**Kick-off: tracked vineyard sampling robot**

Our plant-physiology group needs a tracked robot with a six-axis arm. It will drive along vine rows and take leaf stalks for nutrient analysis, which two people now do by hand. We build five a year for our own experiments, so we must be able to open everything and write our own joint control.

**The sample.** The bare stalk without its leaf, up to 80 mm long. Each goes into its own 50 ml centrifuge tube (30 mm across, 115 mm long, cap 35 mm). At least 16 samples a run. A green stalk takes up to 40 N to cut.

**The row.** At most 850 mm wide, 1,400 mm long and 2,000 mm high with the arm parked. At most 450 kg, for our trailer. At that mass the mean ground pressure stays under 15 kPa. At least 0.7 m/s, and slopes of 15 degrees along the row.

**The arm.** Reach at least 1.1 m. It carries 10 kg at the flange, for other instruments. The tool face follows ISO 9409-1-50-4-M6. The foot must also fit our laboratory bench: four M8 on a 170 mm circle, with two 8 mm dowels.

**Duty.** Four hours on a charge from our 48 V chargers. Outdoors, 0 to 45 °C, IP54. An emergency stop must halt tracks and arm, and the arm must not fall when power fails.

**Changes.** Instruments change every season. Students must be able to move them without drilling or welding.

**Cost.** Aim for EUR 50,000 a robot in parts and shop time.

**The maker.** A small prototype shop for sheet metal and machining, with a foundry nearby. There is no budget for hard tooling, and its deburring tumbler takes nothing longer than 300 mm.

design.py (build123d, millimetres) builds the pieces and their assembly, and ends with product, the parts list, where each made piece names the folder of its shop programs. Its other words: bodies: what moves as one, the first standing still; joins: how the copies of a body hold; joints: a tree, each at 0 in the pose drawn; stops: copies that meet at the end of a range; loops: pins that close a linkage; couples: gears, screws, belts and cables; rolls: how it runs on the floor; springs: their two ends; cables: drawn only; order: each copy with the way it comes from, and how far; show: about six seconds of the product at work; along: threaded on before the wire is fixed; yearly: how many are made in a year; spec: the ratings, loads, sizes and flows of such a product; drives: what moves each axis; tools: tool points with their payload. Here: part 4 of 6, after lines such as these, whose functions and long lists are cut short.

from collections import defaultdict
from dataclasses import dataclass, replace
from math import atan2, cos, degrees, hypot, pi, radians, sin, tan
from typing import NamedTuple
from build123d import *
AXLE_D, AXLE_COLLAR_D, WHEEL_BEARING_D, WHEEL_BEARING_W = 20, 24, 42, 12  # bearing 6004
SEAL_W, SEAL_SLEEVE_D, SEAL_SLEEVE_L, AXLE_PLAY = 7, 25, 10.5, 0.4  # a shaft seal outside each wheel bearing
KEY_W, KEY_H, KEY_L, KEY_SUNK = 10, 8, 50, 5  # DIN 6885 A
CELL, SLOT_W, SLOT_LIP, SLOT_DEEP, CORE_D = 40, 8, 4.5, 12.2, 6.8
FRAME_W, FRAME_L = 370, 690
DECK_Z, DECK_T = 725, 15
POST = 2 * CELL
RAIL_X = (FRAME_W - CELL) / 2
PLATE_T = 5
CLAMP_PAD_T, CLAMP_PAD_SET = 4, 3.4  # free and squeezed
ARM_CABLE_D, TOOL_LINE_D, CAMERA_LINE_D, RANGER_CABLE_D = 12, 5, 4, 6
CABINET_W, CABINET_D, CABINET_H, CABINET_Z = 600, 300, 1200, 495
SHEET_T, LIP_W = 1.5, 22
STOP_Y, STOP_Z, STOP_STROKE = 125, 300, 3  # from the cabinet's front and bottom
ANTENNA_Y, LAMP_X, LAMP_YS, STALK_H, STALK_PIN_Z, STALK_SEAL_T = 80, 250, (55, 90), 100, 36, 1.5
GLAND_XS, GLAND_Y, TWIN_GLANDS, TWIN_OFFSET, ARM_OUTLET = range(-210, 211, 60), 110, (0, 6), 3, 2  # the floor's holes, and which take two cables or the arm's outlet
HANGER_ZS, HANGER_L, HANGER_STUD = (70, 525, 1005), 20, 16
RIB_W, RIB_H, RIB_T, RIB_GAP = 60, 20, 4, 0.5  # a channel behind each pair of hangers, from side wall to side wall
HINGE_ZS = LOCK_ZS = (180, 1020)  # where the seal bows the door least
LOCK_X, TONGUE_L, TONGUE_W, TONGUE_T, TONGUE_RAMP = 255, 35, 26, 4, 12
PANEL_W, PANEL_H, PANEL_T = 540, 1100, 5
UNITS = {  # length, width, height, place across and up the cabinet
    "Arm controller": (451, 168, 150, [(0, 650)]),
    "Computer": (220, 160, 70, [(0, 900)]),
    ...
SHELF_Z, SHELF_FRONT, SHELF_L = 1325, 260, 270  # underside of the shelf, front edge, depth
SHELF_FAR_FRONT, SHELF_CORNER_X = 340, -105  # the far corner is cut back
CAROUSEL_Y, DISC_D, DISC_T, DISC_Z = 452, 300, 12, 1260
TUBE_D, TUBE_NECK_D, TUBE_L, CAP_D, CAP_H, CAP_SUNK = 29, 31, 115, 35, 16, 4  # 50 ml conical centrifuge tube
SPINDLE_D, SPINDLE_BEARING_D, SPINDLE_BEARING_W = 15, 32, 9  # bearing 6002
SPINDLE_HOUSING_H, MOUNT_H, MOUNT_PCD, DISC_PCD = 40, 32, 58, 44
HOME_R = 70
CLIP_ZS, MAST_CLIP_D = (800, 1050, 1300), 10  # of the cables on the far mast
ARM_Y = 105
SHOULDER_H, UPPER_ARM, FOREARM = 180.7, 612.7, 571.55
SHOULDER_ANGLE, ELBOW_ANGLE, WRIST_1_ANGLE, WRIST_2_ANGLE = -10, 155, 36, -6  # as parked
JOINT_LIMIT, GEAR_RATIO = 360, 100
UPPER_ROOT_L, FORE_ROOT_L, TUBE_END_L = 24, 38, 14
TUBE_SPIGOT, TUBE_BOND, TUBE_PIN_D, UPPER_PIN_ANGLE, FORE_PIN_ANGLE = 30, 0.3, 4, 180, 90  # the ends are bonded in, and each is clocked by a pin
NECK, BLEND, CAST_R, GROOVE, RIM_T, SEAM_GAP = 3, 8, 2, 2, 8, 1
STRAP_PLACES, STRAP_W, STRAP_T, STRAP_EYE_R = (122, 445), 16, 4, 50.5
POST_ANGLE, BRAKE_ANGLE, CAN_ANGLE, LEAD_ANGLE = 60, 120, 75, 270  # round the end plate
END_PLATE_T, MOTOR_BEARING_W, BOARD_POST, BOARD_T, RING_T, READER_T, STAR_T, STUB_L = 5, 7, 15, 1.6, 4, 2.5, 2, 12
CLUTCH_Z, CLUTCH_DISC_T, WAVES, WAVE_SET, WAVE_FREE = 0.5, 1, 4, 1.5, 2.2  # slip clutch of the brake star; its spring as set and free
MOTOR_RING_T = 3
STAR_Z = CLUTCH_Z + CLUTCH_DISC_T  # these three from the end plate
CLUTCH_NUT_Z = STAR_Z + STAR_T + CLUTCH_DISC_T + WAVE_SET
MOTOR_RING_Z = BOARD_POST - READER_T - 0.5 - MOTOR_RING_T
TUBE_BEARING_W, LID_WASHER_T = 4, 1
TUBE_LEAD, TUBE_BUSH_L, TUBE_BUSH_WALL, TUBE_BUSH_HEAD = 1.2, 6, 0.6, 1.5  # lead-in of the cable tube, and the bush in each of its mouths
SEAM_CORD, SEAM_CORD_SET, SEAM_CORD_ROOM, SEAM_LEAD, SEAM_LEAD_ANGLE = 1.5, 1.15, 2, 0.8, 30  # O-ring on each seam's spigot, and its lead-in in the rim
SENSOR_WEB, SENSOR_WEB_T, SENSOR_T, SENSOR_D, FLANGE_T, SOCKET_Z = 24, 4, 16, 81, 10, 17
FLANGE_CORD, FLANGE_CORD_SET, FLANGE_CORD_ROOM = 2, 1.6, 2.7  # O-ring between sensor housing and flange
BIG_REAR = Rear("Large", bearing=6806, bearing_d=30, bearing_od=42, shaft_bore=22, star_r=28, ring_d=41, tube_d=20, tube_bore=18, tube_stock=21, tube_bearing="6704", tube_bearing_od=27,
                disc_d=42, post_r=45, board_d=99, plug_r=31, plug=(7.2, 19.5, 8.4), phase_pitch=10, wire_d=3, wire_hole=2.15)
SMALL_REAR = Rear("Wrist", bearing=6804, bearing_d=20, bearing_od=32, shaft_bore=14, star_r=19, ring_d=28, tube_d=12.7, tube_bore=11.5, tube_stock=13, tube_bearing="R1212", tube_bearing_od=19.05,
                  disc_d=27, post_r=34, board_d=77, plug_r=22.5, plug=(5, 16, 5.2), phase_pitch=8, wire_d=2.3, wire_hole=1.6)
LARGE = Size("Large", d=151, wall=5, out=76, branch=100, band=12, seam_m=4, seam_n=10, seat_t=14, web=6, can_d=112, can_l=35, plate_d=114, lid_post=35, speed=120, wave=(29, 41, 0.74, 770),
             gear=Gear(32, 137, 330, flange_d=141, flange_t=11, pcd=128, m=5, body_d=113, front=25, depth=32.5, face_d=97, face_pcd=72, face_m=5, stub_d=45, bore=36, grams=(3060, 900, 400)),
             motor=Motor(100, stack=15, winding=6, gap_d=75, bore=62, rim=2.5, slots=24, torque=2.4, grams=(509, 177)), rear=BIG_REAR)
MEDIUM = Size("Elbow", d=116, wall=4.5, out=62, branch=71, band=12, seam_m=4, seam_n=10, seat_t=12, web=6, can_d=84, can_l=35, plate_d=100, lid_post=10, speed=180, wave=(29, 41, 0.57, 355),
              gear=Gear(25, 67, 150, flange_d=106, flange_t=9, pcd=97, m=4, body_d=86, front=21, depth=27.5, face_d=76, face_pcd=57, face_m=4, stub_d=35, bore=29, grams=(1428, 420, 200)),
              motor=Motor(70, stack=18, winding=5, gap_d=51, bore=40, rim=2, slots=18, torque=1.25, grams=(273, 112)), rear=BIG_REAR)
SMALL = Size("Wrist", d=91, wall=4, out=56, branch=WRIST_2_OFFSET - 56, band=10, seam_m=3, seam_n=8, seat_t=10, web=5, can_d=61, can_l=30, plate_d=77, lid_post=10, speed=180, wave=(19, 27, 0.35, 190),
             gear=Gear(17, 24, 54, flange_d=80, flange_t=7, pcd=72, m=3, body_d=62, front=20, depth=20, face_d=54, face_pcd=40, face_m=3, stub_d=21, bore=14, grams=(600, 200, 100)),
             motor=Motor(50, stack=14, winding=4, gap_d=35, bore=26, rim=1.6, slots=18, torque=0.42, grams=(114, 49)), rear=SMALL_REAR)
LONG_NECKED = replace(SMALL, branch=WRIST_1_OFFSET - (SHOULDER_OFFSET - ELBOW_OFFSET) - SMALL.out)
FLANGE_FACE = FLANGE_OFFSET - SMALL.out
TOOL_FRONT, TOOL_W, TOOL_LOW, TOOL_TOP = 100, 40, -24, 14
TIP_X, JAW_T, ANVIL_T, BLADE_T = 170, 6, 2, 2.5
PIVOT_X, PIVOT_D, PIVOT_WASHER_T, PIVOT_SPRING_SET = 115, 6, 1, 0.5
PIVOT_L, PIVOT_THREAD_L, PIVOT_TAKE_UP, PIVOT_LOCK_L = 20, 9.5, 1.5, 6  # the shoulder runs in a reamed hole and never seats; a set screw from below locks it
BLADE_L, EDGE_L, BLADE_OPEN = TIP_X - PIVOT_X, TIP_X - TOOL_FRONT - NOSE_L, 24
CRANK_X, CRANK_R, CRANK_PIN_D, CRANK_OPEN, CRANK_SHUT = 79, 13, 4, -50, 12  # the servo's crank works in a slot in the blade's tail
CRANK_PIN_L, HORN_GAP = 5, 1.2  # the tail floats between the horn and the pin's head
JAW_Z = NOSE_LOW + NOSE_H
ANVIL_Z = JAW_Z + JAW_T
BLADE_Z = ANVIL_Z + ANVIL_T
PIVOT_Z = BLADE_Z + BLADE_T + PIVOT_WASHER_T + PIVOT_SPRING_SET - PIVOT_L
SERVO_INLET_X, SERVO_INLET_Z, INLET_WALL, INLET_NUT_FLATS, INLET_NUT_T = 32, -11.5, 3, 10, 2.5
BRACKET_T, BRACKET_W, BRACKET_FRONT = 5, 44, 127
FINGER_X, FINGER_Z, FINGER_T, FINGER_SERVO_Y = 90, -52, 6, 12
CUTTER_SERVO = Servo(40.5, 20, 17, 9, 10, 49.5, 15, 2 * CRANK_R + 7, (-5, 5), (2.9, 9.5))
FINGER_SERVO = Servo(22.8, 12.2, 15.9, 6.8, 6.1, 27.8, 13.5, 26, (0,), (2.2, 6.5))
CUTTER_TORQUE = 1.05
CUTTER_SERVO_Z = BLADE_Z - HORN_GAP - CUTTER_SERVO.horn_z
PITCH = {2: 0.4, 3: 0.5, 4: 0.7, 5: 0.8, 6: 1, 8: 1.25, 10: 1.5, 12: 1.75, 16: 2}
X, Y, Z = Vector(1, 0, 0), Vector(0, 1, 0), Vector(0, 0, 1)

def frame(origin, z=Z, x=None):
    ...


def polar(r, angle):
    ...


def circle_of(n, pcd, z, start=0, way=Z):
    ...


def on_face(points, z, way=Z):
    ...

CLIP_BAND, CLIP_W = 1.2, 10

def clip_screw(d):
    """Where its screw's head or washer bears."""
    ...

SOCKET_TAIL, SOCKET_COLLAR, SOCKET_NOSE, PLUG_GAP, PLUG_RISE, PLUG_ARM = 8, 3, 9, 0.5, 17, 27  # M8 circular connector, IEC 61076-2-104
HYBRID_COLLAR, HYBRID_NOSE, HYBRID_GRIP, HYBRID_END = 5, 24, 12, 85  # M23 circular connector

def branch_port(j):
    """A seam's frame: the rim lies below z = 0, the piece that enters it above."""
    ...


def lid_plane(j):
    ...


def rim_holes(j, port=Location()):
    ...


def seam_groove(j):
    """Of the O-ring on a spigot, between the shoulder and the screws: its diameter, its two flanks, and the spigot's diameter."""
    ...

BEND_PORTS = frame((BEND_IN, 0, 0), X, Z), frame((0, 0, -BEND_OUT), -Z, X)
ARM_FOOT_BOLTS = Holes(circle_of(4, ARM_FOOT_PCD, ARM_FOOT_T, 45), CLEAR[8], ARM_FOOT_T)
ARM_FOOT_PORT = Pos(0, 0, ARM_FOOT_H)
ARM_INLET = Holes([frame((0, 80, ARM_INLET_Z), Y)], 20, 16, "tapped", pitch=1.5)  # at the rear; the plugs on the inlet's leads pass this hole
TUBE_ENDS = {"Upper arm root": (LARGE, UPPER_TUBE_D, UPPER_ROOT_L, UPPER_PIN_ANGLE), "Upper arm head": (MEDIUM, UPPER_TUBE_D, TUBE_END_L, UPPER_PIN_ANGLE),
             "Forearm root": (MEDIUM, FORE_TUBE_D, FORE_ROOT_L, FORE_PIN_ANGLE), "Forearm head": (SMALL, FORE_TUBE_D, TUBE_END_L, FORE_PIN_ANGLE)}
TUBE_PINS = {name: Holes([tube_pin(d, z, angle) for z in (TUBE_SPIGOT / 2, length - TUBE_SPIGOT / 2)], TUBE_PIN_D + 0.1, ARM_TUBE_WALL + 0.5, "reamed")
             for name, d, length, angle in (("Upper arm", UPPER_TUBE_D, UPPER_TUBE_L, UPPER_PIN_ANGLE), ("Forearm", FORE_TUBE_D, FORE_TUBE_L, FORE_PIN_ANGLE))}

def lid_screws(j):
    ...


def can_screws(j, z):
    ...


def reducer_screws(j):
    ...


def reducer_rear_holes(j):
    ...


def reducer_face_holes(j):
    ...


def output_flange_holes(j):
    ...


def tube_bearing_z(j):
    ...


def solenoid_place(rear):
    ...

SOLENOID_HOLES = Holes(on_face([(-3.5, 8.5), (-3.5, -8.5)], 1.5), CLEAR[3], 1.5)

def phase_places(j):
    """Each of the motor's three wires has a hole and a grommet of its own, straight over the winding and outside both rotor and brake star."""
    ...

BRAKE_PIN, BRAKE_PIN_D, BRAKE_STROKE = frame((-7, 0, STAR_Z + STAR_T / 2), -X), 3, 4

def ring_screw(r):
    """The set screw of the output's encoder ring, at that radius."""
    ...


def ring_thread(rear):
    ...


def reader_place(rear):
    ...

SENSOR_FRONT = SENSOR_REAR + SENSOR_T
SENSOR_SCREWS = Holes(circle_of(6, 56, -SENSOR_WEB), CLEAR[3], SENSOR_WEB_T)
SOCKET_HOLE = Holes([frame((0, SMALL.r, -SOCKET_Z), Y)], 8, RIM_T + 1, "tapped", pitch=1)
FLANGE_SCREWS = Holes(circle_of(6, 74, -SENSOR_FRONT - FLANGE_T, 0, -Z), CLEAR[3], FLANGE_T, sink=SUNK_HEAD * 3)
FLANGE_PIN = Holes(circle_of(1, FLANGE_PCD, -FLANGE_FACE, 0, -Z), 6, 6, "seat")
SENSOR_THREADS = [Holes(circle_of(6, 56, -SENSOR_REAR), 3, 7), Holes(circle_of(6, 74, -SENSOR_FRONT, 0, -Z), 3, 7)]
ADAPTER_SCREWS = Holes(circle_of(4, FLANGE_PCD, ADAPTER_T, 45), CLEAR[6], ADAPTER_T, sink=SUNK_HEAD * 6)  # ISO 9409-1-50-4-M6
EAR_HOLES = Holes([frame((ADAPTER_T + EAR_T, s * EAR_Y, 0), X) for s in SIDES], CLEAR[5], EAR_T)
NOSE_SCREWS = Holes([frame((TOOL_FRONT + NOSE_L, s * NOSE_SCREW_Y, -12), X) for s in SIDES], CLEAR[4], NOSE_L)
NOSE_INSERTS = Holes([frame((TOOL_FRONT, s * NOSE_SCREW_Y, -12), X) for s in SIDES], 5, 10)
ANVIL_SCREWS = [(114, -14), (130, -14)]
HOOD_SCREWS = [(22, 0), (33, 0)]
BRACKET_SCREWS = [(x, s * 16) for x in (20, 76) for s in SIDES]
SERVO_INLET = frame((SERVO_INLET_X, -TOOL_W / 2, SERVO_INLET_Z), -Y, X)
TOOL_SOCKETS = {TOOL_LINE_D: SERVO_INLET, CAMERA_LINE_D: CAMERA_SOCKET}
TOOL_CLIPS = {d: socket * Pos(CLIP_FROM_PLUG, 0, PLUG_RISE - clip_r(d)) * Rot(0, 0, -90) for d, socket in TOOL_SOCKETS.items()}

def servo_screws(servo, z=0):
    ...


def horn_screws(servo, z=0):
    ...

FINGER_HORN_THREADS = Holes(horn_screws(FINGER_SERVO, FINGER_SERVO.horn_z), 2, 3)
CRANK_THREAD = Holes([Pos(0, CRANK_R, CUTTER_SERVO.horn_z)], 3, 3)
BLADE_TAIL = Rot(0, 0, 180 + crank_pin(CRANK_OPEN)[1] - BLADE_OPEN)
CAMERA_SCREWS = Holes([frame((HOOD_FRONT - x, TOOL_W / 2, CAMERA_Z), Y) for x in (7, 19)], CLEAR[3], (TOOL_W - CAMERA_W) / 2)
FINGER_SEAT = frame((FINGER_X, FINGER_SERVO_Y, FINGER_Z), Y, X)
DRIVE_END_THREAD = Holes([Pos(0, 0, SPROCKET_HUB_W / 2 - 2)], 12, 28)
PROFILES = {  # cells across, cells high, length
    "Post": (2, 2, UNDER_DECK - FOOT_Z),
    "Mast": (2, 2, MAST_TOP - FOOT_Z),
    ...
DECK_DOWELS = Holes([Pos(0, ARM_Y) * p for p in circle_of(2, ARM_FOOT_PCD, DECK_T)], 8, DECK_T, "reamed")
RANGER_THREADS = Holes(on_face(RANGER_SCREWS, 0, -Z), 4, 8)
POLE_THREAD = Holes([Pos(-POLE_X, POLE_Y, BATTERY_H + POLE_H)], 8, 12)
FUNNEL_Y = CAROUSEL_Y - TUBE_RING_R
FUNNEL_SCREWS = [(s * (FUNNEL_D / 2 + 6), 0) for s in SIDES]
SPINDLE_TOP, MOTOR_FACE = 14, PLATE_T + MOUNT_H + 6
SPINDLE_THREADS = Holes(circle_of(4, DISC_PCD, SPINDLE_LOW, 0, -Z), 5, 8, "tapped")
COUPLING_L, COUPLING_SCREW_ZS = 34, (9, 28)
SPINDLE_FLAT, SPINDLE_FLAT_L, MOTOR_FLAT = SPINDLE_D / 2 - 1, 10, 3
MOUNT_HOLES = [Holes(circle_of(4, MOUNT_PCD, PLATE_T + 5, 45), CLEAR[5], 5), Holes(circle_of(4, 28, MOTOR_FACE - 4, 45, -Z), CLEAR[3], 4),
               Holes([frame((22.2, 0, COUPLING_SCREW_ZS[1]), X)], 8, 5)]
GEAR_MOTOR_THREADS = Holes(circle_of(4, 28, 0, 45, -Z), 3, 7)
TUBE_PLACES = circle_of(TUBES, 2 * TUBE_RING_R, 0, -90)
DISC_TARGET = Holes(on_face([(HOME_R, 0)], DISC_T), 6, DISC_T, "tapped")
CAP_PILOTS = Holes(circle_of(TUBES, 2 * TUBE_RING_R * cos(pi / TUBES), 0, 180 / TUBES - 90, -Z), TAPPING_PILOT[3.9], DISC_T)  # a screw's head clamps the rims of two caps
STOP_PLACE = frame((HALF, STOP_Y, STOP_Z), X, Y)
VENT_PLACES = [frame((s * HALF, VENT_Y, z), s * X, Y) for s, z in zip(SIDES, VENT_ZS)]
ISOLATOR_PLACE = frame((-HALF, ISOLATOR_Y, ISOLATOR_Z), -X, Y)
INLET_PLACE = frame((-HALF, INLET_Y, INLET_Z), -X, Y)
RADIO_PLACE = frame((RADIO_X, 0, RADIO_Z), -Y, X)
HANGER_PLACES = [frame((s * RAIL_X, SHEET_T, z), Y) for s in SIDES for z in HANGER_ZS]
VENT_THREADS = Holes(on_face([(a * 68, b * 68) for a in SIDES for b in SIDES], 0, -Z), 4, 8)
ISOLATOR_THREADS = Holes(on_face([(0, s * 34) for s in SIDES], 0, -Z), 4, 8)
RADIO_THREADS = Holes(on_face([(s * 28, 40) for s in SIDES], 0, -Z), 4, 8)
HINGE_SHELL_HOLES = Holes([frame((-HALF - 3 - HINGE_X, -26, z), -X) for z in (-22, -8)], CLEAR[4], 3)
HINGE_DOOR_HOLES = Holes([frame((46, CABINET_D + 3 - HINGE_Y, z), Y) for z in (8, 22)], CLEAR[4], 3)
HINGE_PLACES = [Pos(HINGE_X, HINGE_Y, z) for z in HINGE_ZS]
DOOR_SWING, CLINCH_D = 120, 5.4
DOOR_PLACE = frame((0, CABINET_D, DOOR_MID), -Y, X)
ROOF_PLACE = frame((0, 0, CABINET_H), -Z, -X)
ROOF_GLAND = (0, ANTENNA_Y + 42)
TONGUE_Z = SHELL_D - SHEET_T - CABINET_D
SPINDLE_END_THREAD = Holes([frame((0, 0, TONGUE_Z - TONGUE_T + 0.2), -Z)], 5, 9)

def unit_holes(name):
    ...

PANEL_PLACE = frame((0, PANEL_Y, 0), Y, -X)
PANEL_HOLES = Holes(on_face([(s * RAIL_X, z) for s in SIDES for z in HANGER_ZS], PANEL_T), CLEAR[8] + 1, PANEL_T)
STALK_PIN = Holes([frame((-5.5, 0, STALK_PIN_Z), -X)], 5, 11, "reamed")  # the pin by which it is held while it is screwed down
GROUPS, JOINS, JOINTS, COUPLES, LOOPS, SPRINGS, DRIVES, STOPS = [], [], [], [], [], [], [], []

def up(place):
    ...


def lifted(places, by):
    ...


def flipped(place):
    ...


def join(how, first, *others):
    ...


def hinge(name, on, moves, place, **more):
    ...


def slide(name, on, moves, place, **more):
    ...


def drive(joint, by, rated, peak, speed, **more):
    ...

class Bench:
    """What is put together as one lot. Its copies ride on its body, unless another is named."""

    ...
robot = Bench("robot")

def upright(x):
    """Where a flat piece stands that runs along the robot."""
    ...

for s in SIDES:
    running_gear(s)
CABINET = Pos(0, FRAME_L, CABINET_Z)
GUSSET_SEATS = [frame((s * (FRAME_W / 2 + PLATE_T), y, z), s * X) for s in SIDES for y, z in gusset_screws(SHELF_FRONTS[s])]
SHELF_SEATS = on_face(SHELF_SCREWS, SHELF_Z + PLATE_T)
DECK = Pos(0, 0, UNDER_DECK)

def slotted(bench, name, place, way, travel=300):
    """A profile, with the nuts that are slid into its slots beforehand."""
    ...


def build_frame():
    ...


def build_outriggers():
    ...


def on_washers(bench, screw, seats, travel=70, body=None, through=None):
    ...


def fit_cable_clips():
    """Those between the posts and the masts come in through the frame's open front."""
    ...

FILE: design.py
def build_carousel():
    for s, cheek, arm in ((1, "Gusset", "Shelf arm"), (-1, "Short gusset", "Short shelf arm")):
        robot.put(cheek, upright(s * (FRAME_W + PLATE_T) / 2 - PLATE_T / 2), s * X)
        slotted(robot, arm, frame((s * RAIL_X, FRAME_L - POST, SHELF_Z - CELL / 2), -Y, X), -Y, 400)
    robot.fit("Button screw M6x16", GUSSET_SEATS)
    slotted(robot, "Shelf rail", frame((SHELF_CORNER_X, SHELF_FRONT + CELL / 2, SHELF_Z - CELL / 2), X, Y), -Y)

    axis, spindle, journal = Pos(0, CAROUSEL_Y, SHELF_Z), Bench("spindle"), Bench("spindle shaft", "carousel")
    case = spindle.put("Spindle housing", axis)
    upper_inner, upper_outer = spindle.bearing(6002, axis * Pos(0, 0, -SPINDLE_BEARING_W), Z, "carousel", "chassis")
    shaft = journal.put("Spindle", axis)
    lower_inner, lower_outer = journal.bearing(6002, axis * Pos(0, 0, -SPINDLE_HOUSING_H), Z, "carousel", "chassis")  # pressed on while the spindle stands on its flange
    spindle.take(journal, -Z, 150)  # a tube backs the upper inner ring, so that no ball takes the force
    join("press", case, upper_outer)
    join("press", shaft, upper_inner, lower_inner)
    join("glue", case, lower_outer)  # retaining compound
    spindle.put("Coupling", axis, Z, body="carousel")
    spindle.fit("Set screw M4x6", [axis * frame((SPINDLE_FLAT + 6, 0, COUPLING_SCREW_ZS[0]), X)], body="carousel")
    geared, face = Bench("carousel motor"), axis * Pos(0, 0, MOTOR_FACE)
    geared.put("Motor mount", axis)
    motor = [geared.stand("Carousel motor", face), geared.stand("Carousel motor shaft", face, "carousel")]
    geared.step(motor, Z)
    geared.fit("Cap screw M3x10", lifted([face * p for p in GEAR_MOTOR_THREADS.places], 4))
    shelf = Bench("shelf")
    shelf.put("Shelf", Pos(0, 0, SHELF_Z))
    shelf.take(spindle, -Z)
    shelf.take(geared, Z)
    shelf.fit("Cap screw M5x16", [axis * p for p in MOUNT_HOLES[0].places])
    shelf.fit("Set screw M4x10", [axis * frame((MOTOR_FLAT + 10, 0, COUPLING_SCREW_ZS[1]), X)], body="carousel")
    shelf.fit("Home sensor", [axis * Pos(HOME_R, 0, PLATE_T + 2)])
    shelf.fit("Thin nut M12x1", [axis * Pos(HOME_R, 0, PLATE_T)])
    funnel = Pos(0, FUNNEL_Y, SHELF_Z + PLATE_T)
    shelf.put("Funnel", funnel, Z)
    on_washers(shelf, "Button screw M4x12", [funnel * p for p in on_face(FUNNEL_SCREWS, 6)], 120)
    robot.take(shelf, Z)
    robot.fit("Button screw M6x16", SHELF_SEATS)

    rack, disc = Bench("tube rack", "carousel"), Pos(0, CAROUSEL_Y, DISC_Z)
    rack.put("Carousel disc", disc)
    rack.fit("Cap screw M6x12, nylon patch", [disc * p for p in DISC_TARGET.places])  # its head is what the home sensor sees
    rack.step([rack.stand("Tube cap", disc * p) for p in lifted(TUBE_PLACES, CAP_SUNK)], -Z)
    rack.fit("Tapping screw 3.9x22", lifted([disc * p for p in CAP_PILOTS.places], CAP_H - CAP_SUNK))
    rack.step([rack.stand("Sample tube", disc * p) for p in lifted(TUBE_PLACES, CAP_SUNK - 2)], -Z)
    robot.take(rack, -Z, 200)
    on_washers(robot, "Cap screw M5x20, nylon patch", lifted([axis * p for p in SPINDLE_THREADS.places], DISC_T), 200, "carousel")
    hinge("carousel", "chassis", "carousel", axis)
    drive("carousel", motor, 3, 6, 180)


def build_cabinet():
    box, doorway = Bench("cabinet"), [320 * Y]
    shell = box.put("Cabinet shell", CABINET)
    ribs = [box.stand("Cabinet rib", CABINET * frame((0, SHEET_T, z), Y, X)) for z in HANGER_ZS]
    box.step(ribs, path=[10 * Y, CABINET_H * Z])
    join("weld", shell, *ribs)  # in stitches along both edges, and at each end
    join("weld", shell, box.put("Cabinet floor", CABINET, -Z), box.put("Cabinet roof", CABINET * ROOF_PLACE, Z))
    shell_seats = [CABINET * h * p for h in HINGE_PLACES for p in HINGE_SHELL_HOLES.places]
    join("press", shell, *box.fit("Clinch nut M4", [flipped(p) for p in lifted(shell_seats, -3 - SHEET_T)]))
    robot.take(box, Y)
    robot.fit("Cabinet standoff, thread lock", lifted([CABINET * p for p in HANGER_PLACES], RIB_T), 320)

    panel, plate_place = Bench("mounting plate"), CABINET * PANEL_PLACE
    panel.put("Mounting plate", plate_place)
    for name, (*_, spots) in UNITS.items():
        for x, z in spots:
            place = plate_place * Pos(-x, z, PANEL_T)
            panel.put(name, place, Y)
            panel.fit("Button screw M5x8", [place * p for p in unit_holes(name).places], 170)
    robot.take(panel, Y, 320)
    robot.fit("Button screw M8x16", [plate_place * p for p in PANEL_HOLES.places], 320)

    for name, place, threads in (("Filter fan", VENT_PLACES[0], VENT_THREADS), ("Outlet filter", VENT_PLACES[1], VENT_THREADS), ("Battery isolator", ISOLATOR_PLACE, ISOLATOR_THREADS), ("Radio", RADIO_PLACE, RADIO_THREADS)):
        robot.fit(name, [CABINET * place], 100)
        robot.fit("Button screw M4x8", lifted([CABINET * place * p for p in threads.places], SHEET_T), 40, through=doorway)
    stop = CABINET * STOP_PLACE
    button = [robot.stand("Emergency stop base", stop), robot.stand("Emergency stop button", stop, "stop button")]
    robot.step(button, X)
    slide("stop button", "chassis", "stop button", flipped(stop), range=[0, STOP_STROKE], holds_by=button)
    robot.put("Stop contact block", stop * Pos(0, 0, -SHEET_T), path=[-30 * X, *doorway])
    roof = CABINET * Pos(0, 0, CABINET_H)
    glands = [roof * Pos(*ROOF_GLAND)] + [flipped(CABINET * Pos(x, GLAND_Y)) for x in GLAND_XS]
    outlet = glands[1 + ARM_OUTLET]
    for k, place in enumerate(glands, -1):
        fitted = robot.fit("Arm outlet" if k == ARM_OUTLET else "Cable gland", [place], 40)
        if k in TWIN_GLANDS:
            join("press", *fitted, *robot.fit("Twin gland insert", [place], 40))
    robot.fit("Lock nut M20", [flipped(p) for p in lifted(glands, -SHEET_T)], 30, through=doorway)
    robot.fit("Arm cable plug", [outlet], 40)
    lamps, stalk = [roof * Pos(LAMP_X, y) for y in LAMP_YS], roof * Pos(0, ANTENNA_Y)
    robot.fit("Signal lamp", lamps)
    robot.fit("Thin nut M12x1", [flipped(p) for p in lifted(lamps, -SHEET_T)], 40, through=doorway)
    robot.fit("Charging inlet", [CABINET * INLET_PLACE])
    robot.fit("Lock nut M22", [flipped(CABINET * INLET_PLACE * Pos(0, 0, -SHEET_T))], 40, through=doorway)
    robot.fit("Stalk sealing washer", [stalk])
    foot = stalk * Pos(0, 0, STALK_SEAL_T)
    join("press", *robot.fit("Antenna stalk", [foot]), *robot.fit("Dowel 5x30", lifted([foot * p for p in STALK_PIN.places], -STALK_PIN.depth)))
    robot.fit("Stalk backing plate", [flipped(stalk * Pos(0, 0, -SHEET_T))], 45, through=doorway)
    robot.fit("Button screw M6x16", [flipped(stalk * Pos(0, 0, -SHEET_T - PLATE_T))], 45, through=doorway)
    robot.fit("Satellite antenna", lifted([foot], STALK_H))

    door, locks = Bench("door", "door"), {name: CABINET * frame((LOCK_X, CABINET_D, z), Y, X) for name, z in zip(("lower lock", "upper lock"), LOCK_ZS)}
    leaf = door.put("Cabinet door", CABINET * DOOR_PLACE)
    door_seats = [CABINET * h * p for h in HINGE_PLACES for p in HINGE_DOOR_HOLES.places]
    join("press", leaf, *door.fit("Clinch nut M4", [flipped(p) for p in lifted(door_seats, -3 - SHEET_T)]))
    join("glue", leaf, door.put("Door gasket", CABINET * DOOR_PLACE * Pos(0, 0, SHEET_T), -Y))
    for name, place in locks.items():
        lock = [door.stand("Lock barrel", place), door.stand("Lock spindle", place, name)]
        door.step(lock, Y)
        door.fit("Lock nut M22", [flipped(place * Pos(0, 0, -SHEET_T))])
        hinge(name, "door", name, place, range=[0, 90], holds_by=lock)
    robot.take(door, Y)
    ajar = {"path": [-12 * Y, -40 * X, 100 * Y, 200 * X], "aside": {copy: 200 * Y for step in door.steps for copy in step["put"]}}  # the tongues go on while the door stands open
    robot.step([robot.stand("Lock tongue", place, name) for name, place in locks.items()], **ajar)
    robot.step([robot.stand("Button screw M5x8", flipped(place * Pos(0, 0, TONGUE_Z - TONGUE_T)), name) for name, place in locks.items()], **ajar)
    for place in HINGE_PLACES:
        leaves = [robot.stand("Hinge cabinet leaf", CABINET * place), robot.stand("Hinge door leaf", CABINET * place, "door")]
        robot.step(leaves, (Y - X).normalized())
    robot.fit("Button screw M4x8", shell_seats)
    robot.fit("Button screw M4x8", door_seats, body="door")
    hinge("door", "chassis", "door", CABINET * HINGE_PLACES[0], range=[0, DOOR_SWING], after={"lower lock": 90, "upper lock": 90})
    STOPS.append({"joint": "door", "at": DOOR_SWING, "between": leaves})


build_frame()
build_outriggers()
fit_cable_clips()
build_carousel()
build_cabinet()

# ---- Arm: each joint's frame, and the seam that its output enters

ARM_FOOT = Pos(0, ARM_Y, DECK_Z)
BASE_SEAM = ARM_FOOT * ARM_FOOT_PORT
BASE = BASE_SEAM * Pos(0, 0, LARGE.out)
SHOULDER_SEAM = BASE * branch_port(LARGE)
SHOULDER = SHOULDER_SEAM * Pos(0, 0, LARGE.out) * Rot(0, 0, SHOULDER_ANGLE)
ELBOW = SHOULDER * Pos(UPPER_ARM, 0, 0) * Rot(0, 0, 180)
ELBOW_SEAM = ELBOW * Pos(0, 0, -MEDIUM.out) * Rot(0, 0, ELBOW_ANGLE)
BEND = ELBOW_SEAM * BEND_PORTS[0].inverse()
WRIST_1 = BEND * frame((0, 0, -FOREARM), -X, Z)
WRIST_1_SEAM = WRIST_1 * Pos(0, 0, -SMALL.out) * Rot(0, 0, -WRIST_1_ANGLE)
WRIST_2 = WRIST_1_SEAM * branch_port(LONG_NECKED).inverse()
WRIST_2_SEAM = WRIST_2 * Pos(0, 0, -SMALL.out) * Rot(0, 0, 180 + WRIST_2_ANGLE)
WRIST_3 = WRIST_2_SEAM * branch_port(SMALL).inverse()
WRIST_3_SEAM = WRIST_3 * Pos(0, 0, -SMALL.out)
FLANGE = WRIST_3_SEAM * frame((0, 0, -FLANGE_FACE), -Z, X)
TOOL = FLANGE * frame((0, 0, 0), X, Z)
STRAPS = [BEND * frame((0, 0, -along), -Z, X) for along in STRAP_PLACES]
OPEN_JOINTS = []


def seal_spigot(bench, j, seam):
    bench.put(f"{j.name} seam O-ring", seam * Pos(0, 0, -SEAM_LEAD - SEAM_CORD_ROOM / 2), -up(seam), 30)  # greased


def arm_joint(name, j, housing_name, at, seam, case_body, output_body, parked=0):
    """Built on the bench from both ends of its housing; the rotor turns between reducer and rear bearing."""
    unit, size, rear, back, rotor_body = Bench(f"{name} joint", case_body), j.name, j.rear, up(at), f"{name} rotor"
    level = lambda z: at * Pos(0, 0, z)
    output = seam * Pos(0, 0, j.out)
    case = unit.put(housing_name, at)
    gear = [unit.stand(f"{size} reducer housing", at), unit.stand(f"{size} reducer output", output, output_body), unit.stand(f"{size} reducer input", at, rotor_body)]
    unit.step(gear, -back)
    unit.fit(f"Cap screw M{j.gear.m}x{4 * j.gear.m}", [at * p for p in reducer_screws(j)])

    runner = Bench(rotor_body, rotor_body)
    shaft = runner.put(f"{size} rotor shaft", at)
    magnets = runner.put(f"{size} rotor", at, back)
    join("press", shaft, runner.bearing(rear.tube_bearing, level(tube_bearing_z(j)), -back, output_body, rotor_body)[1])
    shield = Bench(f"{name} end plate", case_body)
    plate_copy = shield.put(f"{size} end plate", level(j.plate_z))
    inner, outer = shield.bearing(rear.bearing, level(j.plate_z - MOTOR_BEARING_W), back, rotor_body, case_body)
    runner.take(shield, back)  # pressed on by its inner ring while the shaft stands on the anvil, so that the reducer takes none of the force
    wound = Bench(f"{name} stator", case_body)
    can = wound.put(f"{size} motor can", level(j.can_z))
    coils = wound.put(f"{size} stator", at, back)
    unit.take(wound, back)
    unit.take(runner, back)  # on a mandrel through the reducer's bore, which keeps the magnets off the stator
    unit.fit(f"Cap screw M3x{j.can_l + 2 * END_PLATE_T}", [at * p for p in can_screws(j, j.plate_z)], 120)
    unit.put(f"{rear.name} clutch disc", level(j.plate_z + CLUTCH_Z), back, body=rotor_body)
    star = unit.put(f"{rear.name} brake star", level(j.plate_z + STAR_Z), back, body=f"{name} star")
    pressed = unit.put(f"{rear.name} clutch disc", level(j.plate_z + STAR_Z + STAR_T), back, body=rotor_body)
    unit.put(f"{size} wave spring", level(j.plate_z + CLUTCH_NUT_Z - WAVE_SET / 2), back, body=rotor_body)
    unit.put(f"{rear.name} clutch nut", level(j.plate_z + CLUTCH_NUT_Z), back, body=rotor_body)
    fast_ring = unit.put(f"{rear.name} motor encoder ring", level(j.plate_z + MOTOR_RING_Z), back, body=rotor_body)
    brake = level(j.plate_z) * solenoid_place(rear)
    solenoid = [unit.stand("Brake solenoid", brake), unit.stand("Brake pin", brake * BRAKE_PIN * Pos(0, 0, -10.8), f"{name} brake pin")]
    unit.step(solenoid, back)
    slide(f"{name} brake", case_body, f"{name} brake pin", brake * BRAKE_PIN, range=[0, BRAKE_STROKE], holds_by=solenoid)  # its coil holds it back and its spring holds it in
    join("press", plate_copy, *unit.fit("Lead bush", [at * p for p in on_face(phase_places(j), j.plate_z)], 120))
    unit.fit("Cap screw M3x6", [brake * p for p in SOLENOID_HOLES.places])
    posts = lambda z: [at * p for p in circle_of(3, 2 * rear.post_r, z, POST_ANGLE)]
    unit.fit(f"Standoff M3x{BOARD_POST}", posts(j.plate_z))
    card = Bench(f"{name} board", case_body)
    board = card.put(f"{rear.name} driver board", level(j.board_z))
    join("solder", board, card.put("Encoder reader", level(j.board_z - READER_T) * reader_place(rear), -back), card.put("Encoder reader", level(j.board_z + BOARD_T) * reader_place(rear), back))
    unit.take(card, back)
    unit.fit(f"Standoff M3x{j.lid_post}", posts(j.board_z + BOARD_T))

    seal = unit.put(f"{size} lip seal", level(SEAM_GAP - j.out), -back)
    hollow = Bench(f"{name} output", output_body)
    flange = hollow.put(f"{size} output flange", seam)
    tube = hollow.put(f"{size} cable tube", seam * Pos(0, 0, -j.web), -back)
    seal_spigot(hollow, j, seam)
    unit.take(hollow, -back)
    unit.fit(f"Cap screw M{j.gear.face_m}x{j.web + 2 * j.gear.face_m + j.web % 2}", [seam * p for p in output_flange_holes(j)[0].places], body=output_body)
    unit.put(f"{rear.name} output encoder ring", level(j.ring_z), back, body=output_body)
    grub = int(rear.ring_d - rear.tube_d) // 4 * 2  # sets the ring's gap, and frees the board
    unit.fit(f"Set screw M2x{grub}", [level(j.ring_z) * ring_screw(rear.tube_d / 2 + grub)], 15, output_body)
    join("press", tube, *unit.fit(f"{rear.name} tube bush", [flipped(level(-j.out - j.web))], 30, output_body))
    OPEN_JOINTS.append((j, at, case_body, tube, output_body))

    join("press", shaft, inner)
    join("glue", shaft, gear[2], magnets, fast_ring)  # retaining compound; it cures with the rear bearing in place
    join("glue", can, coils)
    join("glue", plate_copy, outer)  # slow retaining compound: the ring finds its place as the plate is screwed down
    join("glue", tube, flange)  # it cures with the tube in its bearing
    join("press", case, seal)
    carried = case_body in ("base link", "upper arm") and output_body != "forearm"  # base and shoulder stand on their outputs
    hinge(name, *((output_body, case_body) if carried else (case_body, output_body)), at, range=[-JOINT_LIMIT - parked, JOINT_LIMIT - parked])
    hinge(rotor_body, case_body, rotor_body, at)
    hinge(f"{name} clutch", rotor_body, f"{name} star", at, holds_by=[pressed, star])
    COUPLES.append({"follows": rotor_body, "drive": name, "ratio": GEAR_RATIO if carried else -GEAR_RATIO, "between": [gear[2], gear[1]], "unit": True})
    drive(name, [coils, magnets], j.gear.rated, j.gear.peak, j.speed, brake=True)
    return unit


def close_seam(bench, j, seam, body):
    bench.fit(f"Countersunk screw M{j.seam_m}x{2 * j.seam_m + 6}", lifted(rim_holes(j, seam).places, -0.4), 20, body)
    bench.put(f"{j.name} seam ring", seam, body=body, in_place="opened")  # endless: it is stretched over the housing


def close_lids():
    """Last of all, when the leads are plugged from board to board."""
    for j, at, body, tube, output_body in OPEN_JOINTS:
        join("press", tube, *robot.fit(f"{j.rear.name} tube bush", lifted([at], j.ring_z + RING_T + TUBE_LEAD), j.r + 20, output_body))
        robot.put(f"{j.name} lid gasket", at * lid_plane(j).location, up(at), j.r + 20, body)
        robot.put(f"{j.name} lid", at, up(at), j.r + 20, body)
        robot.fit("Lid sealing washer", [at * p for p in lid_screws(j)], 25, body)
        robot.fit("Cap screw M3x8", lifted([at * p for p in lid_screws(j)], LID_WASHER_T), 25, body)


def arm_tube(name, root_seam, root_l, head_seam):
    """Bonded cold with structural epoxy, in a jig that holds both spigots in line at their distance; the pins clock the ends."""
    link, place = Bench(f"{name.lower()} tube", name.lower()), root_seam * Pos(0, 0, root_l)
    tube = link.put(f"{name} tube", place)
    ends = link.put(f"{name} root", root_seam, -up(root_seam)), link.put(f"{name} head", head_seam, -up(head_seam))
    join("glue", tube, *ends)
    for end, pin in zip(ends, link.fit(f"Dowel {TUBE_PIN_D}x6", lifted([place * p for p in TUBE_PINS[name].places], -6.1), 20)):
        join("press", end, pin)
    for end, seam in (("root", root_seam), ("head", head_seam)):
        seal_spigot(link, TUBE_ENDS[f"{name} {end}"][0], seam)
    return link

def build_arm():
    upper = arm_joint("shoulder", LARGE, "Large housing", SHOULDER, SHOULDER_SEAM, "upper arm", "base link", SHOULDER_ANGLE)
    root, head = SHOULDER * branch_port(LARGE), ELBOW * branch_port(MEDIUM)
    upper.take(arm_tube("Upper arm", root, UPPER_ROOT_L, head), up(root))
    close_seam(upper, LARGE, root, "upper arm")
    upper.take(arm_joint("elbow", MEDIUM, "Elbow housing", ELBOW, ELBOW_SEAM, "upper arm", "forearm", ELBOW_ANGLE), up(root))
    close_seam(upper, MEDIUM, head, "upper arm")

    fore, root, head = Bench("forearm and wrist", "forearm"), BEND * BEND_PORTS[1], WRIST_1 * branch_port(SMALL)
    fore.put("Elbow bend", BEND)
    fore.take(arm_tube("Forearm", root, FORE_ROOT_L, head), up(root))
    close_seam(fore, MEDIUM, root, "forearm")
    fore.take(arm_joint("wrist 1", SMALL, "Wrist housing", WRIST_1, WRIST_1_SEAM, "forearm", "wrist 1 link", -WRIST_1_ANGLE), up(root))
    close_seam(fore, SMALL, head, "forearm")
    fore.take(arm_joint("wrist 2", SMALL, "Middle wrist housing", WRIST_2, WRIST_2_SEAM, "wrist 1 link", "wrist 2 link", WRIST_2_ANGLE), -up(WRIST_1))
    close_seam(fore, SMALL, WRIST_1_SEAM, "wrist 1 link")
    fore.take(arm_joint("wrist 3", SMALL, "Wrist housing", WRIST_3, WRIST_3_SEAM, "wrist 2 link", "tool"), -up(WRIST_2))
    close_seam(fore, SMALL, WRIST_2_SEAM, "wrist 2 link")
    end, ahead = Bench("tool flange", "tool"), up(FLANGE)
    end.put("Sensor housing", WRIST_3_SEAM)
    end.put("Force torque sensor", WRIST_3_SEAM, ahead)
    end.fit("Cap screw M3x10", [WRIST_3_SEAM * p for p in SENSOR_SCREWS.places])
    end.fit("Tool socket", [WRIST_3_SEAM * p for p in SOCKET_HOLE.places])
    end.fit("Tool socket cap", [WRIST_3_SEAM * p for p in SOCKET_HOLE.places])
    end.put("Flange O-ring", WRIST_3_SEAM * Pos(0, 0, FLANGE_CORD_SET / 2 - SENSOR_FRONT), ahead)
    end.put("Tool flange", WRIST_3_SEAM, ahead)
    end.fit("Countersunk screw M3x16", [WRIST_3_SEAM * p for p in FLANGE_SCREWS.places])
    fore.take(end, ahead)
    close_seam(fore, SMALL, WRIST_3_SEAM, "tool")

    arm = arm_joint("base", LARGE, "Large housing", BASE, BASE_SEAM, "base link", "chassis")
    arm.take(upper, X)
    close_seam(arm, LARGE, SHOULDER_SEAM, "base link")
    arm.take(fore, -X, 400)
    close_seam(arm, MEDIUM, ELBOW_SEAM, "forearm")

    join("press", "Deck plate-1", *robot.fit("Dowel 8x20", lifted([DECK * p for p in DECK_DOWELS.places], -12)))
    robot.put("Arm foot", ARM_FOOT, Z)
    robot.fit("Cap screw M8x25", [ARM_FOOT * p for p in ARM_FOOT_BOLTS.places], 120)
    for name in ("Arm inlet", "Arm cable coupler"):
        robot.fit(name, [ARM_FOOT * p for p in ARM_INLET.places])
    robot.take(arm, path=[30 * Z, -600 * Y])
    close_seam(robot, LARGE, BASE_SEAM, "chassis")
    close_lids()
    for place in STRAPS:
        join("tie", "Forearm tube-1", robot.put("Cable strap", place, body="forearm", in_place="tied"))  # closed by hook and loop


def servo_on(bench, name, servo, seat, body, turned=0):
    case, horn = bench.stand(f"{name} servo", seat), bench.stand(f"{name} servo horn", seat * Rot(0, 0, turned), body)
    bench.step([case, horn], up(seat))
    bench.fit("Tapping screw {}x{}".format(*servo.screw), [seat * p for p in servo_screws(servo, 2)])
    return [case, horn]


def build_leaf_tool():
    tool, ahead, above = Bench("leaf tool", "tool"), up(FLANGE), up(TOOL)
    placed = lambda places: [TOOL * p for p in places]
    body = tool.put("Tool body", TOOL)
    join("press", body, *tool.fit("Insert M4x6", placed(NOSE_INSERTS.places)))  # knurled, and melted in
    tool.put("Lock nut M8", TOOL * SERVO_INLET * Pos(0, 0, -INLET_WALL - INLET_NUT_T) * Rot(0, 0, 90), -above)
    tool.fit("Servo inlet", [TOOL * SERVO_INLET])
    join("glue", body, tool.put("Servo regulator", TOOL, -above))  # bedded in silicone; the servos' plugs go in with contact grease
    seat = TOOL * Pos(CRANK_X, 0, CUTTER_SERVO_Z)
    drive("cutter", servo_on(tool, "Cutter", CUTTER_SERVO, seat, "crank", CRANK_OPEN - 90), CUTTER_TORQUE, 3.2, 860)
    hinge("cutter", "tool", "crank", seat, range=[0, CRANK_SHUT - CRANK_OPEN])
    tool.put("Cutter nose", TOOL, ahead)
    on_washers(tool, "Cap screw M4x45", placed(NOSE_SCREWS.places))
    tool.put("Holding jaw", TOOL * Pos(0, 0, JAW_Z), above)
    tool.put("Anvil", TOOL * Pos(0, 0, ANVIL_Z), above)
    tool.fit("Button screw M3x14", placed(on_face(ANVIL_SCREWS, BLADE_Z)))
    pivot = TOOL * Pos(PIVOT_X, 0, BLADE_Z)
    blade, jaw = pivot * Rot(0, 0, BLADE_OPEN), Bench("blade", "blade")
    join("glue", jaw.put("Blade", blade), jaw.put("Holding pad", blade, -above))
    tool.take(jaw, above)
    tool.fit("Pivot washer", lifted([pivot], BLADE_T))
    tool.fit("Pivot disc spring", lifted([pivot], BLADE_T + PIVOT_WASHER_T))
    tool.fit("Pivot screw, thread lock", [TOOL * Pos(PIVOT_X, 0, PIVOT_Z)])  # turned down until the spring is flat, then a fifth of a turn back
    tool.fit(f"Set screw M5x{PIVOT_LOCK_L}", [TOOL * frame((PIVOT_X, 0, PIVOT_Z - PIVOT_THREAD_L - PIVOT_LOCK_L), -Z)])
    pin = seat * Pos(*polar(CRANK_R, CRANK_OPEN), CUTTER_SERVO.horn_z)
    tool.fit("Crank pin, thread lock", [pin], body="crank")
    hinge("blade", "tool", "blade", pivot)
    LOOPS.append({"between": ["blade", "crank"], "type": "slot", "at": lifted([pin], HORN_GAP + BLADE_T / 2)[0].position, "axis": above, "along": Plane(blade * BLADE_TAIL).x_dir})
    tool.put("Camera hood", TOOL, above)
    tool.fit("Tapping screw 2.9x13", placed(on_face(HOOD_SCREWS, TOOL_TOP + 4)))
    tool.put("Camera", TOOL, ahead)
    tool.fit("Button screw M3x14", placed(CAMERA_SCREWS.places))
    tool.put("Finger bracket", TOOL, -above)
    tool.fit("Tapping screw 2.9x13", placed(on_face(BRACKET_SCREWS, TOOL_LOW - BRACKET_T, -Z)))
    seat = TOOL * FINGER_SEAT
    drive("finger", servo_on(tool, "Finger", FINGER_SERVO, seat, "finger"), 0.06, 0.18, 400)
    hinge("finger", "tool", "finger", flipped(seat), range=[0, 50])
    finger = seat * Pos(0, 0, FINGER_SERVO.horn_z)
    tool.put("Leaf finger", finger, up(seat), body="finger")
    tool.fit("Cap screw M2x8", [finger * p for p in horn_screws(FINGER_SERVO, FINGER_T)], body="finger")

    pin = robot.put("Dowel 6x14", WRIST_3_SEAM * FLANGE_PIN.places[0] * Pos(0, 0, -FLANGE_PIN.depth), ahead, body="tool")
    join("press", "Tool flange-1", pin)
    robot.put("Tool adapter", FLANGE, ahead, body="tool")
    robot.fit("Countersunk screw M6x20", [FLANGE * p for p in ADAPTER_SCREWS.places], body="tool")
    robot.take(tool, ahead)
    on_washers(robot, "Cap screw M5x25", placed(EAR_HOLES.places), 40, "tool")
    for name, d in (("Tool line plug", TOOL_LINE_D), ("Camera line plug", CAMERA_LINE_D)):
        robot.fit(name, [TOOL * TOOL_SOCKETS[d]], 30, "tool")
        robot.fit(f"Cable clip {d}", [TOOL * TOOL_CLIPS[d]], 30, "tool")
        robot.fit("Tapping screw 3.9x9.5", [TOOL * TOOL_CLIPS[d] * clip_screw(d)], 30, "tool")


build_arm()
build_leaf_tool()


# ================================================================ Materials, bought parts and wiring

STEEL, ALUMINIUM, PROFILE, CAST = "mild steel S235", "aluminium 6061-T6", "aluminium 6063-T6", "aluminium A356"
BLACK, BRIGHT, SHELL_PAINT, ARM_PAINT = "#17181a paint", "aluminium", "#e9e3d6 paint", "#8b8178 paint"


def sized(*pieces, sizes=(LARGE, MEDIUM, SMALL)):
    return [f"{j.name} {piece}" for j in sizes for piece in pieces]


MADE = [  # material, finish, pieces
    (STEEL, BLACK, ["Inner side plate", "Outer side plate", "Bulkhead", "Beam roof", "Cross tube", "Chassis rail", "Fork arm", "Fork yoke", "Fork guide", "Track skid", "Idler disc"]),
    ("spring steel", BLACK, ["Recoil spring"]),
    ("wear steel 450 HB", BLACK, ["Sprocket"]),
    ("steel C45", "blackened steel", ["Roller", "Roller axle", "Idler hub", "Idler axle", "Sprocket hub", "Spring seat", *sized("rotor shaft")]),
    ("steel C45", "blackened steel", sized("brake star", "clutch nut", sizes=(BIG_REAR, SMALL_REAR))),
    (PROFILE, BRIGHT, list(PROFILES)),
    (ALUMINIUM, BRIGHT, ["Floor plate", "Deck plate", "Outrigger cap", "Sensor arm cap", "Range sensor bracket", "Battery clamp", "Battery stop", "Mounting plate", "Stalk backing plate", "Gusset", "Short gusset", "Shelf", "Spindle housing", "Coupling", "Motor mount",
                         "Arm foot", "Upper arm root", "Upper arm tube", "Upper arm head", "Forearm root", "Forearm tube", "Forearm head", "Sensor housing", "Tool flange", "Cutter nose", "Holding jaw",
                         *sized("output flange", "motor can", "end plate")]),
    ("stainless steel 304", "stainless steel", sized("cable tube")),
    ("phosphor bronze", "bronze", sized("clutch disc", sizes=(BIG_REAR, SMALL_REAR))),
    (ALUMINIUM, "#1c1c1e paint", ["Antenna stalk", "Tool adapter"]),
    ("aluminium 5052-H32", BRIGHT, ["Side cover"]),
    ("stainless steel 303", "stainless steel", ["Spindle"]),
    ("stainless steel 420", "stainless steel", ["Blade", "Anvil"]),
    ("steel DC01", SHELL_PAINT, ["Cabinet shell", "Cabinet floor", "Cabinet roof", "Cabinet door"]),
    (STEEL, SHELL_PAINT, ["Cabinet rib"]),
    (CAST, ARM_PAINT, ["Large housing", "Elbow housing", "Wrist housing", "Middle wrist housing", "Elbow bend"]),
    ("PA12", "#8dbbd3 plastic", sized("lid")),
    ("PA12", "#161616 plastic", ["Tool body"]),
    ("PA12", "#18c86e plastic", ["Camera hood"]),
    ("PA12", "#d9f21f plastic", ["Finger bracket", "Leaf finger"]),
    ("PA12", "#1b74b8 plastic", ["Funnel"]),
    ("ASA", "#2132a3 plastic", ["Side strip"]),
    ("ASA", "#efece4 plastic", ["Carousel disc"]),
    ("foam", "black rubber", sized("lid gasket")),  # closed-cell EPDM
    ("FR4", "#1d6b38 plastic", sized("driver board", sizes=(BIG_REAR, SMALL_REAR))),
]
STANDARD = {"Cap screw": "ISO4762", "Button screw": "ISO7380", "Countersunk screw": "ISO10642", "Hexagon bolt": "ISO4017", "Set screw": "ISO4026", "Tapping screw": "TAPPING",
            "Rod": "ROD", "Dowel": "ISO2338", "Nut": "ISO4032", "Nylon-insert nut": "ISO7040", "Thin nut": "ISO4035", "Washer": "ISO7089", "Insert": "INSERT", "Clinch nut": "CLINCH"}


def tapped(*patterns):
    return [{"male": False, "d": h.d, "pitch": h.pitch or PITCH[h.d], "from": p.position, "to": (p * Pos(0, 0, -h.depth)).position} for h in patterns for p in h.places]


def thread(d, z0, z1, pitch=None, male=True, place=Location()):
    return [{"male": male, "d": d, "pitch": pitch or PITCH[d], "from": (place * Pos(0, 0, z0)).position, "to": (place * Pos(0, 0, z1)).position}]


def bought(name, finish, grams, threads=None, material=None):
    return {"bought": name, "finish": finish, "grams": grams, **({"threads": threads} if threads else {}), **({"material": material} if material else {})}


def joint_units(j):
    g, m = j.gear, j.motor
    gear = f"strain wave reducer, hollow unit size {g.size} with crossed roller bearing, {GEAR_RATIO} to 1, {g.rated} N m, momentary limit at least {1.8 * g.peak:.0f} N m"
    motor = f"frameless brushless motor {m.d} x {m.stack}, 48 V, {m.torque} N m"
    return {
        f"{j.name} reducer housing": bought(gear, "steel", g.grams[0], tapped(reducer_rear_holes(j))),
        f"{j.name} reducer output": bought(gear, "steel", g.grams[1], tapped(reducer_face_holes(j))),
        f"{j.name} reducer input": bought(gear, "steel", g.grams[2]),
        f"{j.name} stator": bought(motor, "copper", m.grams[0]),
        f"{j.name} rotor": bought(motor, "steel", m.grams[1]),
        f"{j.name} lip seal": bought(f"rotary shaft lip seal {j.d - 12} x {j.d - 6} x 3.5", "black rubber", round(j.d / 35), material="rubber NBR"),
        f"{j.name} wave spring": {**bought(f"wave spring {j.wave[1]} x {j.wave[0]} x {j.wave[2]}, {WAVE_FREE} high, {j.wave[3]} N at {WAVE_SET}", "steel", round((j.wave[1] ** 2 - j.wave[0] ** 2) * j.wave[2] / 160, 1), material="spring steel"), "flexible": True},
        f"{j.name} seam ring": bought(f"flat sealing ring {j.d} x {j.band}", "black rubber", round(j.d * j.band / 130), material="rubber EPDM"),
        f"{j.name} seam O-ring": {"bought": f"ORING {int(seam_groove(j)[0])}x{SEAM_CORD}", "finish": "black rubber", "material": "rubber NBR"},
    }


def rear_parts(rear):
    bearing = f"ball bearing {rear.tube_bearing}-2Z, {rear.tube_d} x {rear.tube_bearing_od} x {TUBE_BEARING_W}"
    return {**{f"Bearing {rear.tube_bearing} {ring} ring": bought(bearing, "steel", round(rear.tube_d * share, 1)) for ring, share in (("inner", 0.1), ("outer", 0.18))},
            f"{rear.name} tube bush": {**bought(f"slit nylon end bush for a tube of {rear.tube_bore} bore", "white plastic", round(rear.tube_bore / 45, 1), material="PA6"), "flexible": True},
            f"{rear.name} motor encoder ring": bought(f"encoder magnet ring {rear.ring_d} x {rear.ring_seat_d} x {MOTOR_RING_T}, incremental", "#3a3a3c plastic", round(rear.ring_d / 4)),
            f"{rear.name} output encoder ring": bought(f"encoder magnet ring {rear.ring_d} x {rear.tube_d} x {RING_T}, absolute, 19 bit, on a steel hub", "#3a3a3c plastic", round(rear.ring_d / 2.5), tapped(ring_thread(rear)))}


TRACK_DRIVE = "planetary wheel drive with brushless motor 48 V 1 kW, 50 to 1, 140 N m, encoder and spring brake"
CAROUSEL_MOTOR = "planetary gear motor with encoder, 36 across, 24 V 30 W, 60 rpm, 3 N m, IP65"
STOP_BUTTON = "emergency stop button 60 mm with collar, turn to release"
BRAKE = "brake solenoid with sprung, hardened pin, 48 V 3 W, holds 5 N m at the star"
HINGE, LOCK = "corner hinge 120 degrees, die-cast zinc", "quarter-turn lock, square 7"
SERVOS = {"Cutter": ("low-profile brushless servo 7.4 V, 3.2 N m, 0.07 s for 60 degrees, steel gears and horn, 9 A stalled, IP67", CRANK_THREAD, 62),
          "Finger": ("high-voltage micro servo 7.4 V, 0.18 N m, steel gears and horn, 0.8 A stalled, IP67", FINGER_HORN_THREADS, 13)}
HYBRID = "hybrid circular connector M23, 2 x 30 A and a screened data pair, IP67:"
M8_NOSE, M8_NUT = thread(8, SOCKET_NOSE, SOCKET_COLLAR, 1), thread(8, SOCKET_COLLAR + PLUG_GAP, SOCKET_NOSE, 1, male=False)
M23_SOCKET, M23_NUT = thread(20, 0, -SOCKET_TAIL, 1.5) + thread(23, HYBRID_NOSE, HYBRID_COLLAR, 1), thread(23, HYBRID_NOSE - HYBRID_GRIP, HYBRID_NOSE, 1, male=False)
BOUGHT = {
    "Rubber track": bought("rubber track 180 x 72 x 36, toothed belt with steel cores", "black rubber", 21000, material="rubber NR"),
    "Track drive": bought(TRACK_DRIVE, BLACK, 11500),
    "Track drive shaft": bought(TRACK_DRIVE, "steel", 1150, tapped(DRIVE_END_THREAD)),
    "Parallel key": bought(f"parallel key DIN 6885 A {KEY_W} x {KEY_H} x {KEY_L}", "steel", 30),
    "Wheel seal": bought(f"rotary shaft seal {SEAL_SLEEVE_D} x {WHEEL_BEARING_D} x {SEAL_W}, type AS with dust lip, packed with grease", "black rubber", 9, material="rubber NBR"),
    "Seal sleeve": bought(f"inner ring LR {AXLE_D} x {SEAL_SLEEVE_D} x {SEAL_SLEEVE_L}, hardened and ground", "steel", 14),
    "Hub washer": bought("washer ISO 7094, 12", "zinc steel", 43),
    "Lock washer": bought("wedge lock washer pair 12", "zinc steel", 2.5),
    **{f"Slot nut M{m}": bought(f"sliding nut M{m} for slot 8, with sprung ball, steel", "zinc steel", grams, thread(m, 1.2, -6.4, male=False)) for m, grams in ((8, 12.6), (6, 13.8), (4, 14.7))},
    **{f"Cable clip {d}": bought(f"nylon P-clip {d} mm, {CLIP_W} wide, M4, black", "black plastic", round(0.35 + d / 20, 2), material="PA6") for d in (CAMERA_LINE_D, TOOL_LINE_D, MAST_CLIP_D, ARM_CABLE_D)},
    "Corner bracket": bought("die-cast corner bracket 40 x 40 for slot 8", BRIGHT, 42, material="aluminium A380"),
    "Cable tie": bought("UV-proof nylon tie, 3.6 wide, drawn as tied and trimmed", "white plastic", 0.9, material="PA6"),
    "Battery": bought("lithium iron phosphate battery 48 V 60 Ah 120 A with protection and thermistor, IP65", "#141414 plastic", 30000, tapped(POLE_THREAD)),
    "Clamp pad": bought(f"rubber strip 30 x {CLAMP_PAD_T}, self-adhesive", "black rubber", 26, material="rubber EPDM"),
    "Canopy range sensor": bought("ultrasonic range sensor 24 V 1 W, IP67", "#b9b9b6 plastic", 140, tapped(RANGER_THREADS)),
    "Carousel motor": bought(CAROUSEL_MOTOR, "steel", 420, tapped(GEAR_MOTOR_THREADS)),
    "Carousel motor shaft": bought(CAROUSEL_MOTOR, "steel", 11),
    "Home sensor": bought("inductive sensor M12, 24 V, range 4", "steel", 30, thread(12, 18, -52, 1)),
    "Tube cap": bought("open-top screw cap for 50 ml tube", "#2f8f2f plastic", 3, thread(TUBE_NECK_D, -2, -CAP_H, 2, male=False), "HDPE"),
    "Sample tube": bought("conical centrifuge tube 50 ml", "clear", 9, thread(TUBE_NECK_D, 0, 2 - CAP_H, 2), "PP"),
    "Cabinet standoff, thread lock": bought(f"steel standoff M8 x {HANGER_L}, male and female, stud {HANGER_STUD}", "zinc steel", 23, thread(8, 0, -HANGER_STUD) + thread(8, HANGER_L, 3, male=False)),
    "Arm controller": bought("arm controller for DC supply, 48 V 615 W, with safety inputs", BRIGHT, 4300),
    "Computer": bought("fanless computer 24 V 60 W", BLACK, 2400),
    "Satellite receiver": bought("RTK satellite receiver with inertial sensor, 12 V 3 W", BLACK, 250),
    "Tool and carousel controller": bought("motor controller 24 V 5 A, CAN, with a switched and fused 24 V 4 A output and two servo signals", BLACK, 220),
    "Converter 24 V": bought("DC converter 48 V to 24 V, 200 W", BRIGHT, 650),
    "Converter 12 V": bought("DC converter 48 V to 12 V, 100 W", BRIGHT, 600),
    "Track driver": bought("brushless motor driver 48 V 60 A, CAN, with brake output", BLACK, 700),
    "Main fuse": bought("battery terminal fuse 100 A 58 V in covered holder, IP66", "#b3261c plastic", 110),
    "Drive fuse block": bought("covered fuse block 58 V with fuses of 60 A, 60 A and 15 A", "#303030 plastic", 130),
    "Contactor": bought("contactor 48 V 150 A, coil 24 V", "#303030 plastic", 430),
    "Distribution block": bought("covered distribution block 125 A, two poles, with two fuses of 10 A for the converters", "#8c8c8c plastic", 180),
    "Safety relay": bought("safety relay 24 V, two channels, with instant and delayed contacts", "#f2c318 plastic", 250),
    "Filter fan": bought("filter fan 150 x 150, 24 V 5 W, IP54", "#e9e3d6 plastic", 420, tapped(VENT_THREADS)),
    "Outlet filter": bought("outlet filter 150 x 150, IP54", "#e9e3d6 plastic", 180, tapped(VENT_THREADS)),
    "Battery isolator": bought("battery isolator switch 48 V 200 A", "#8f9094 plastic", 260, tapped(ISOLATOR_THREADS)),
    "Charging inlet": bought("panel inlet 48 V 30 A with fuse and cap, IP67", "#303030 plastic", 45, thread(22, 0, -22, 1.5)),
    "Radio": bought("outdoor wireless access point 24 V 6 W with rod antenna", "#f3ece6 plastic", 380, tapped(RADIO_THREADS)),
    "Emergency stop base": bought(STOP_BUTTON, "#f5c400 plastic", 45, thread(22, 0, -12, 1.5)),
    "Emergency stop button": bought(STOP_BUTTON, "#e02a1c plastic", 25),
    "Stop contact block": bought("contact block with ring nut, 2 normally closed, 24 V 3 A", "#303030 plastic", 35, thread(22, 0, -12, 1.5, male=False)),
    "Cable gland": bought("cable gland M20 x 1.5, 6 to 13", "#c9c9c4 plastic", 10, thread(20, 0, -8, 1.5), "PA6"),
    "Twin gland insert": bought("slit sealing insert for a gland M20, two cables of 4 to 5", "black rubber", 1.4, material="rubber EPDM"),
    "Lock nut M20": bought("lock nut M20 x 1.5", "#c9c9c4 plastic", 2, thread(20, 0, 5, 1.5, male=False), "PA6"),
    "Lock nut M22": bought("lock nut M22 x 1.5", "zinc steel", 8, thread(22, 0, 4, 1.5, male=False)),
    "Signal lamp": bought("LED signal lamp 12 mm with seal, 24 V 0.5 W, IP67", "#7a1c22 plastic", 8, thread(12, 0, -30, 1)),
    "Stalk sealing washer": bought(f"sealing washer 6.4 x 22 x {STALK_SEAL_T}, aluminium with a bonded EPDM lip", BRIGHT, 1.4, material="aluminium 5052-H32"),
    "Dowel 5x30": {"bought": "ISO2338 5x30", "finish": "blackened steel"},
    "Satellite antenna": bought("satellite antenna 48 mm with M6 stud, 5 V", "#141414 plastic", 60, thread(6, 0, -9)),
    "Door gasket": bought("soft foam gasket strip 10 x 6, self-adhesive", "black rubber", 30, material="foam"),
    "Holding pad": bought("closed-cell EPDM foam strip 8 x 6, self-adhesive", "black rubber", 0.2, material="foam"),
    "Lock barrel": bought(LOCK, "chrome", 22, thread(22, 0, -6.5, 1.5)),
    "Lock spindle": bought(LOCK, "chrome", 10, tapped(SPINDLE_END_THREAD)),
    "Lock tongue": bought(f"tongue {TONGUE_L} for quarter-turn lock", "zinc steel", 18),
    "Hinge cabinet leaf": bought(HINGE, SHELL_PAINT, 50),
    "Hinge door leaf": bought(HINGE, SHELL_PAINT, 54),
    "Brake solenoid": bought(BRAKE, "steel", 11),
    "Brake pin": bought(BRAKE, "steel", 0.8),
    "Lead bush": bought("grommet for a hole of 4 and a lead of 3", "black rubber", 0.1, material="rubber EPDM"),
    "Encoder reader": bought("magnetic encoder reader 3.3 V", "#141414 plastic", 0.3),
    **{f"Standoff M3x{length}": bought(f"brass standoff M3 x {length}, male and female", "brass", round(0.22 * length, 1), thread(3, 0, -6) + thread(3, length, max(length - 7.5, 3), male=False))
       for length in (SMALL.lid_post, BOARD_POST, LARGE.lid_post)},
    "Lid sealing washer": bought("sealing washer M3, 3.1 x 6 x 1, stainless with a bonded nitrile lip", "stainless steel", 0.15, material="stainless steel 304"),
    "Flange O-ring": {"bought": f"ORING {SENSOR_D}x{FLANGE_CORD}", "finish": "black rubber", "material": "silicone"},  # soft: the sensor is tared against it
    "Force torque sensor": bought("six-axis force and torque sensor 100 N, 10 N m, with tool interface: 48 V and RS-485 in, 24 V out", BRIGHT, 190, tapped(*SENSOR_THREADS)),
    "Tool socket": bought("circular connector M8, 8 pins, panel socket", "steel", 6, thread(8, 0, -SOCKET_TAIL, 1) + M8_NOSE),
    "Tool socket cap": bought("sealing cap M8, nickel-plated brass, IP67", "steel", 2, M8_NUT),
    "Servo inlet": bought("circular connector M8, 4 pins, panel inlet with lead, 30 V, 4 A, IP67", "steel", 6, thread(8, 0, -SOCKET_TAIL, 1) + M8_NOSE),
    "Lock nut M8": bought("lock nut M8 x 1", "steel", 0.8, thread(8, 0, INLET_NUT_T, 1, male=False)),
    "Tool line plug": bought("angled plug M8, 4 pins, 30 V, 4 A, IP67, moulded on 7 m of robot cable 4 x 0.5 mm2", "#141414 plastic", 6, M8_NUT),
    "Camera line plug": bought("angled plug M8, 5 pins, B-coded, IP67, moulded on 5 m of USB 2.0 robot cable with a USB-C plug", "#141414 plastic", 6, M8_NUT),  # coded, so that it and the tool line's plug can't be swapped
    "Servo regulator": bought("potted step-down regulator 24 V to 7.4 V, 10 A, 14 A peak, with two servo sockets", "#141414 plastic", 14),
    "Arm inlet": bought(f"{HYBRID} panel inlet, with leads to an XT60 and a data plug", "steel", 55, M23_SOCKET),
    "Arm outlet": bought(f"{HYBRID} panel outlet, with lead", "steel", 55, M23_SOCKET),
    "Arm cable plug": bought(f"{HYBRID} cable plug", "steel", 130, M23_NUT),
    "Arm cable coupler": bought(f"{HYBRID} cable coupler", "steel", 130, M23_NUT),
    "Cable strap": bought(f"elastic hook-and-loop strap {STRAP_W} with two slit cable eyes", "#1c2a9c plastic", 30, material="TPE"),
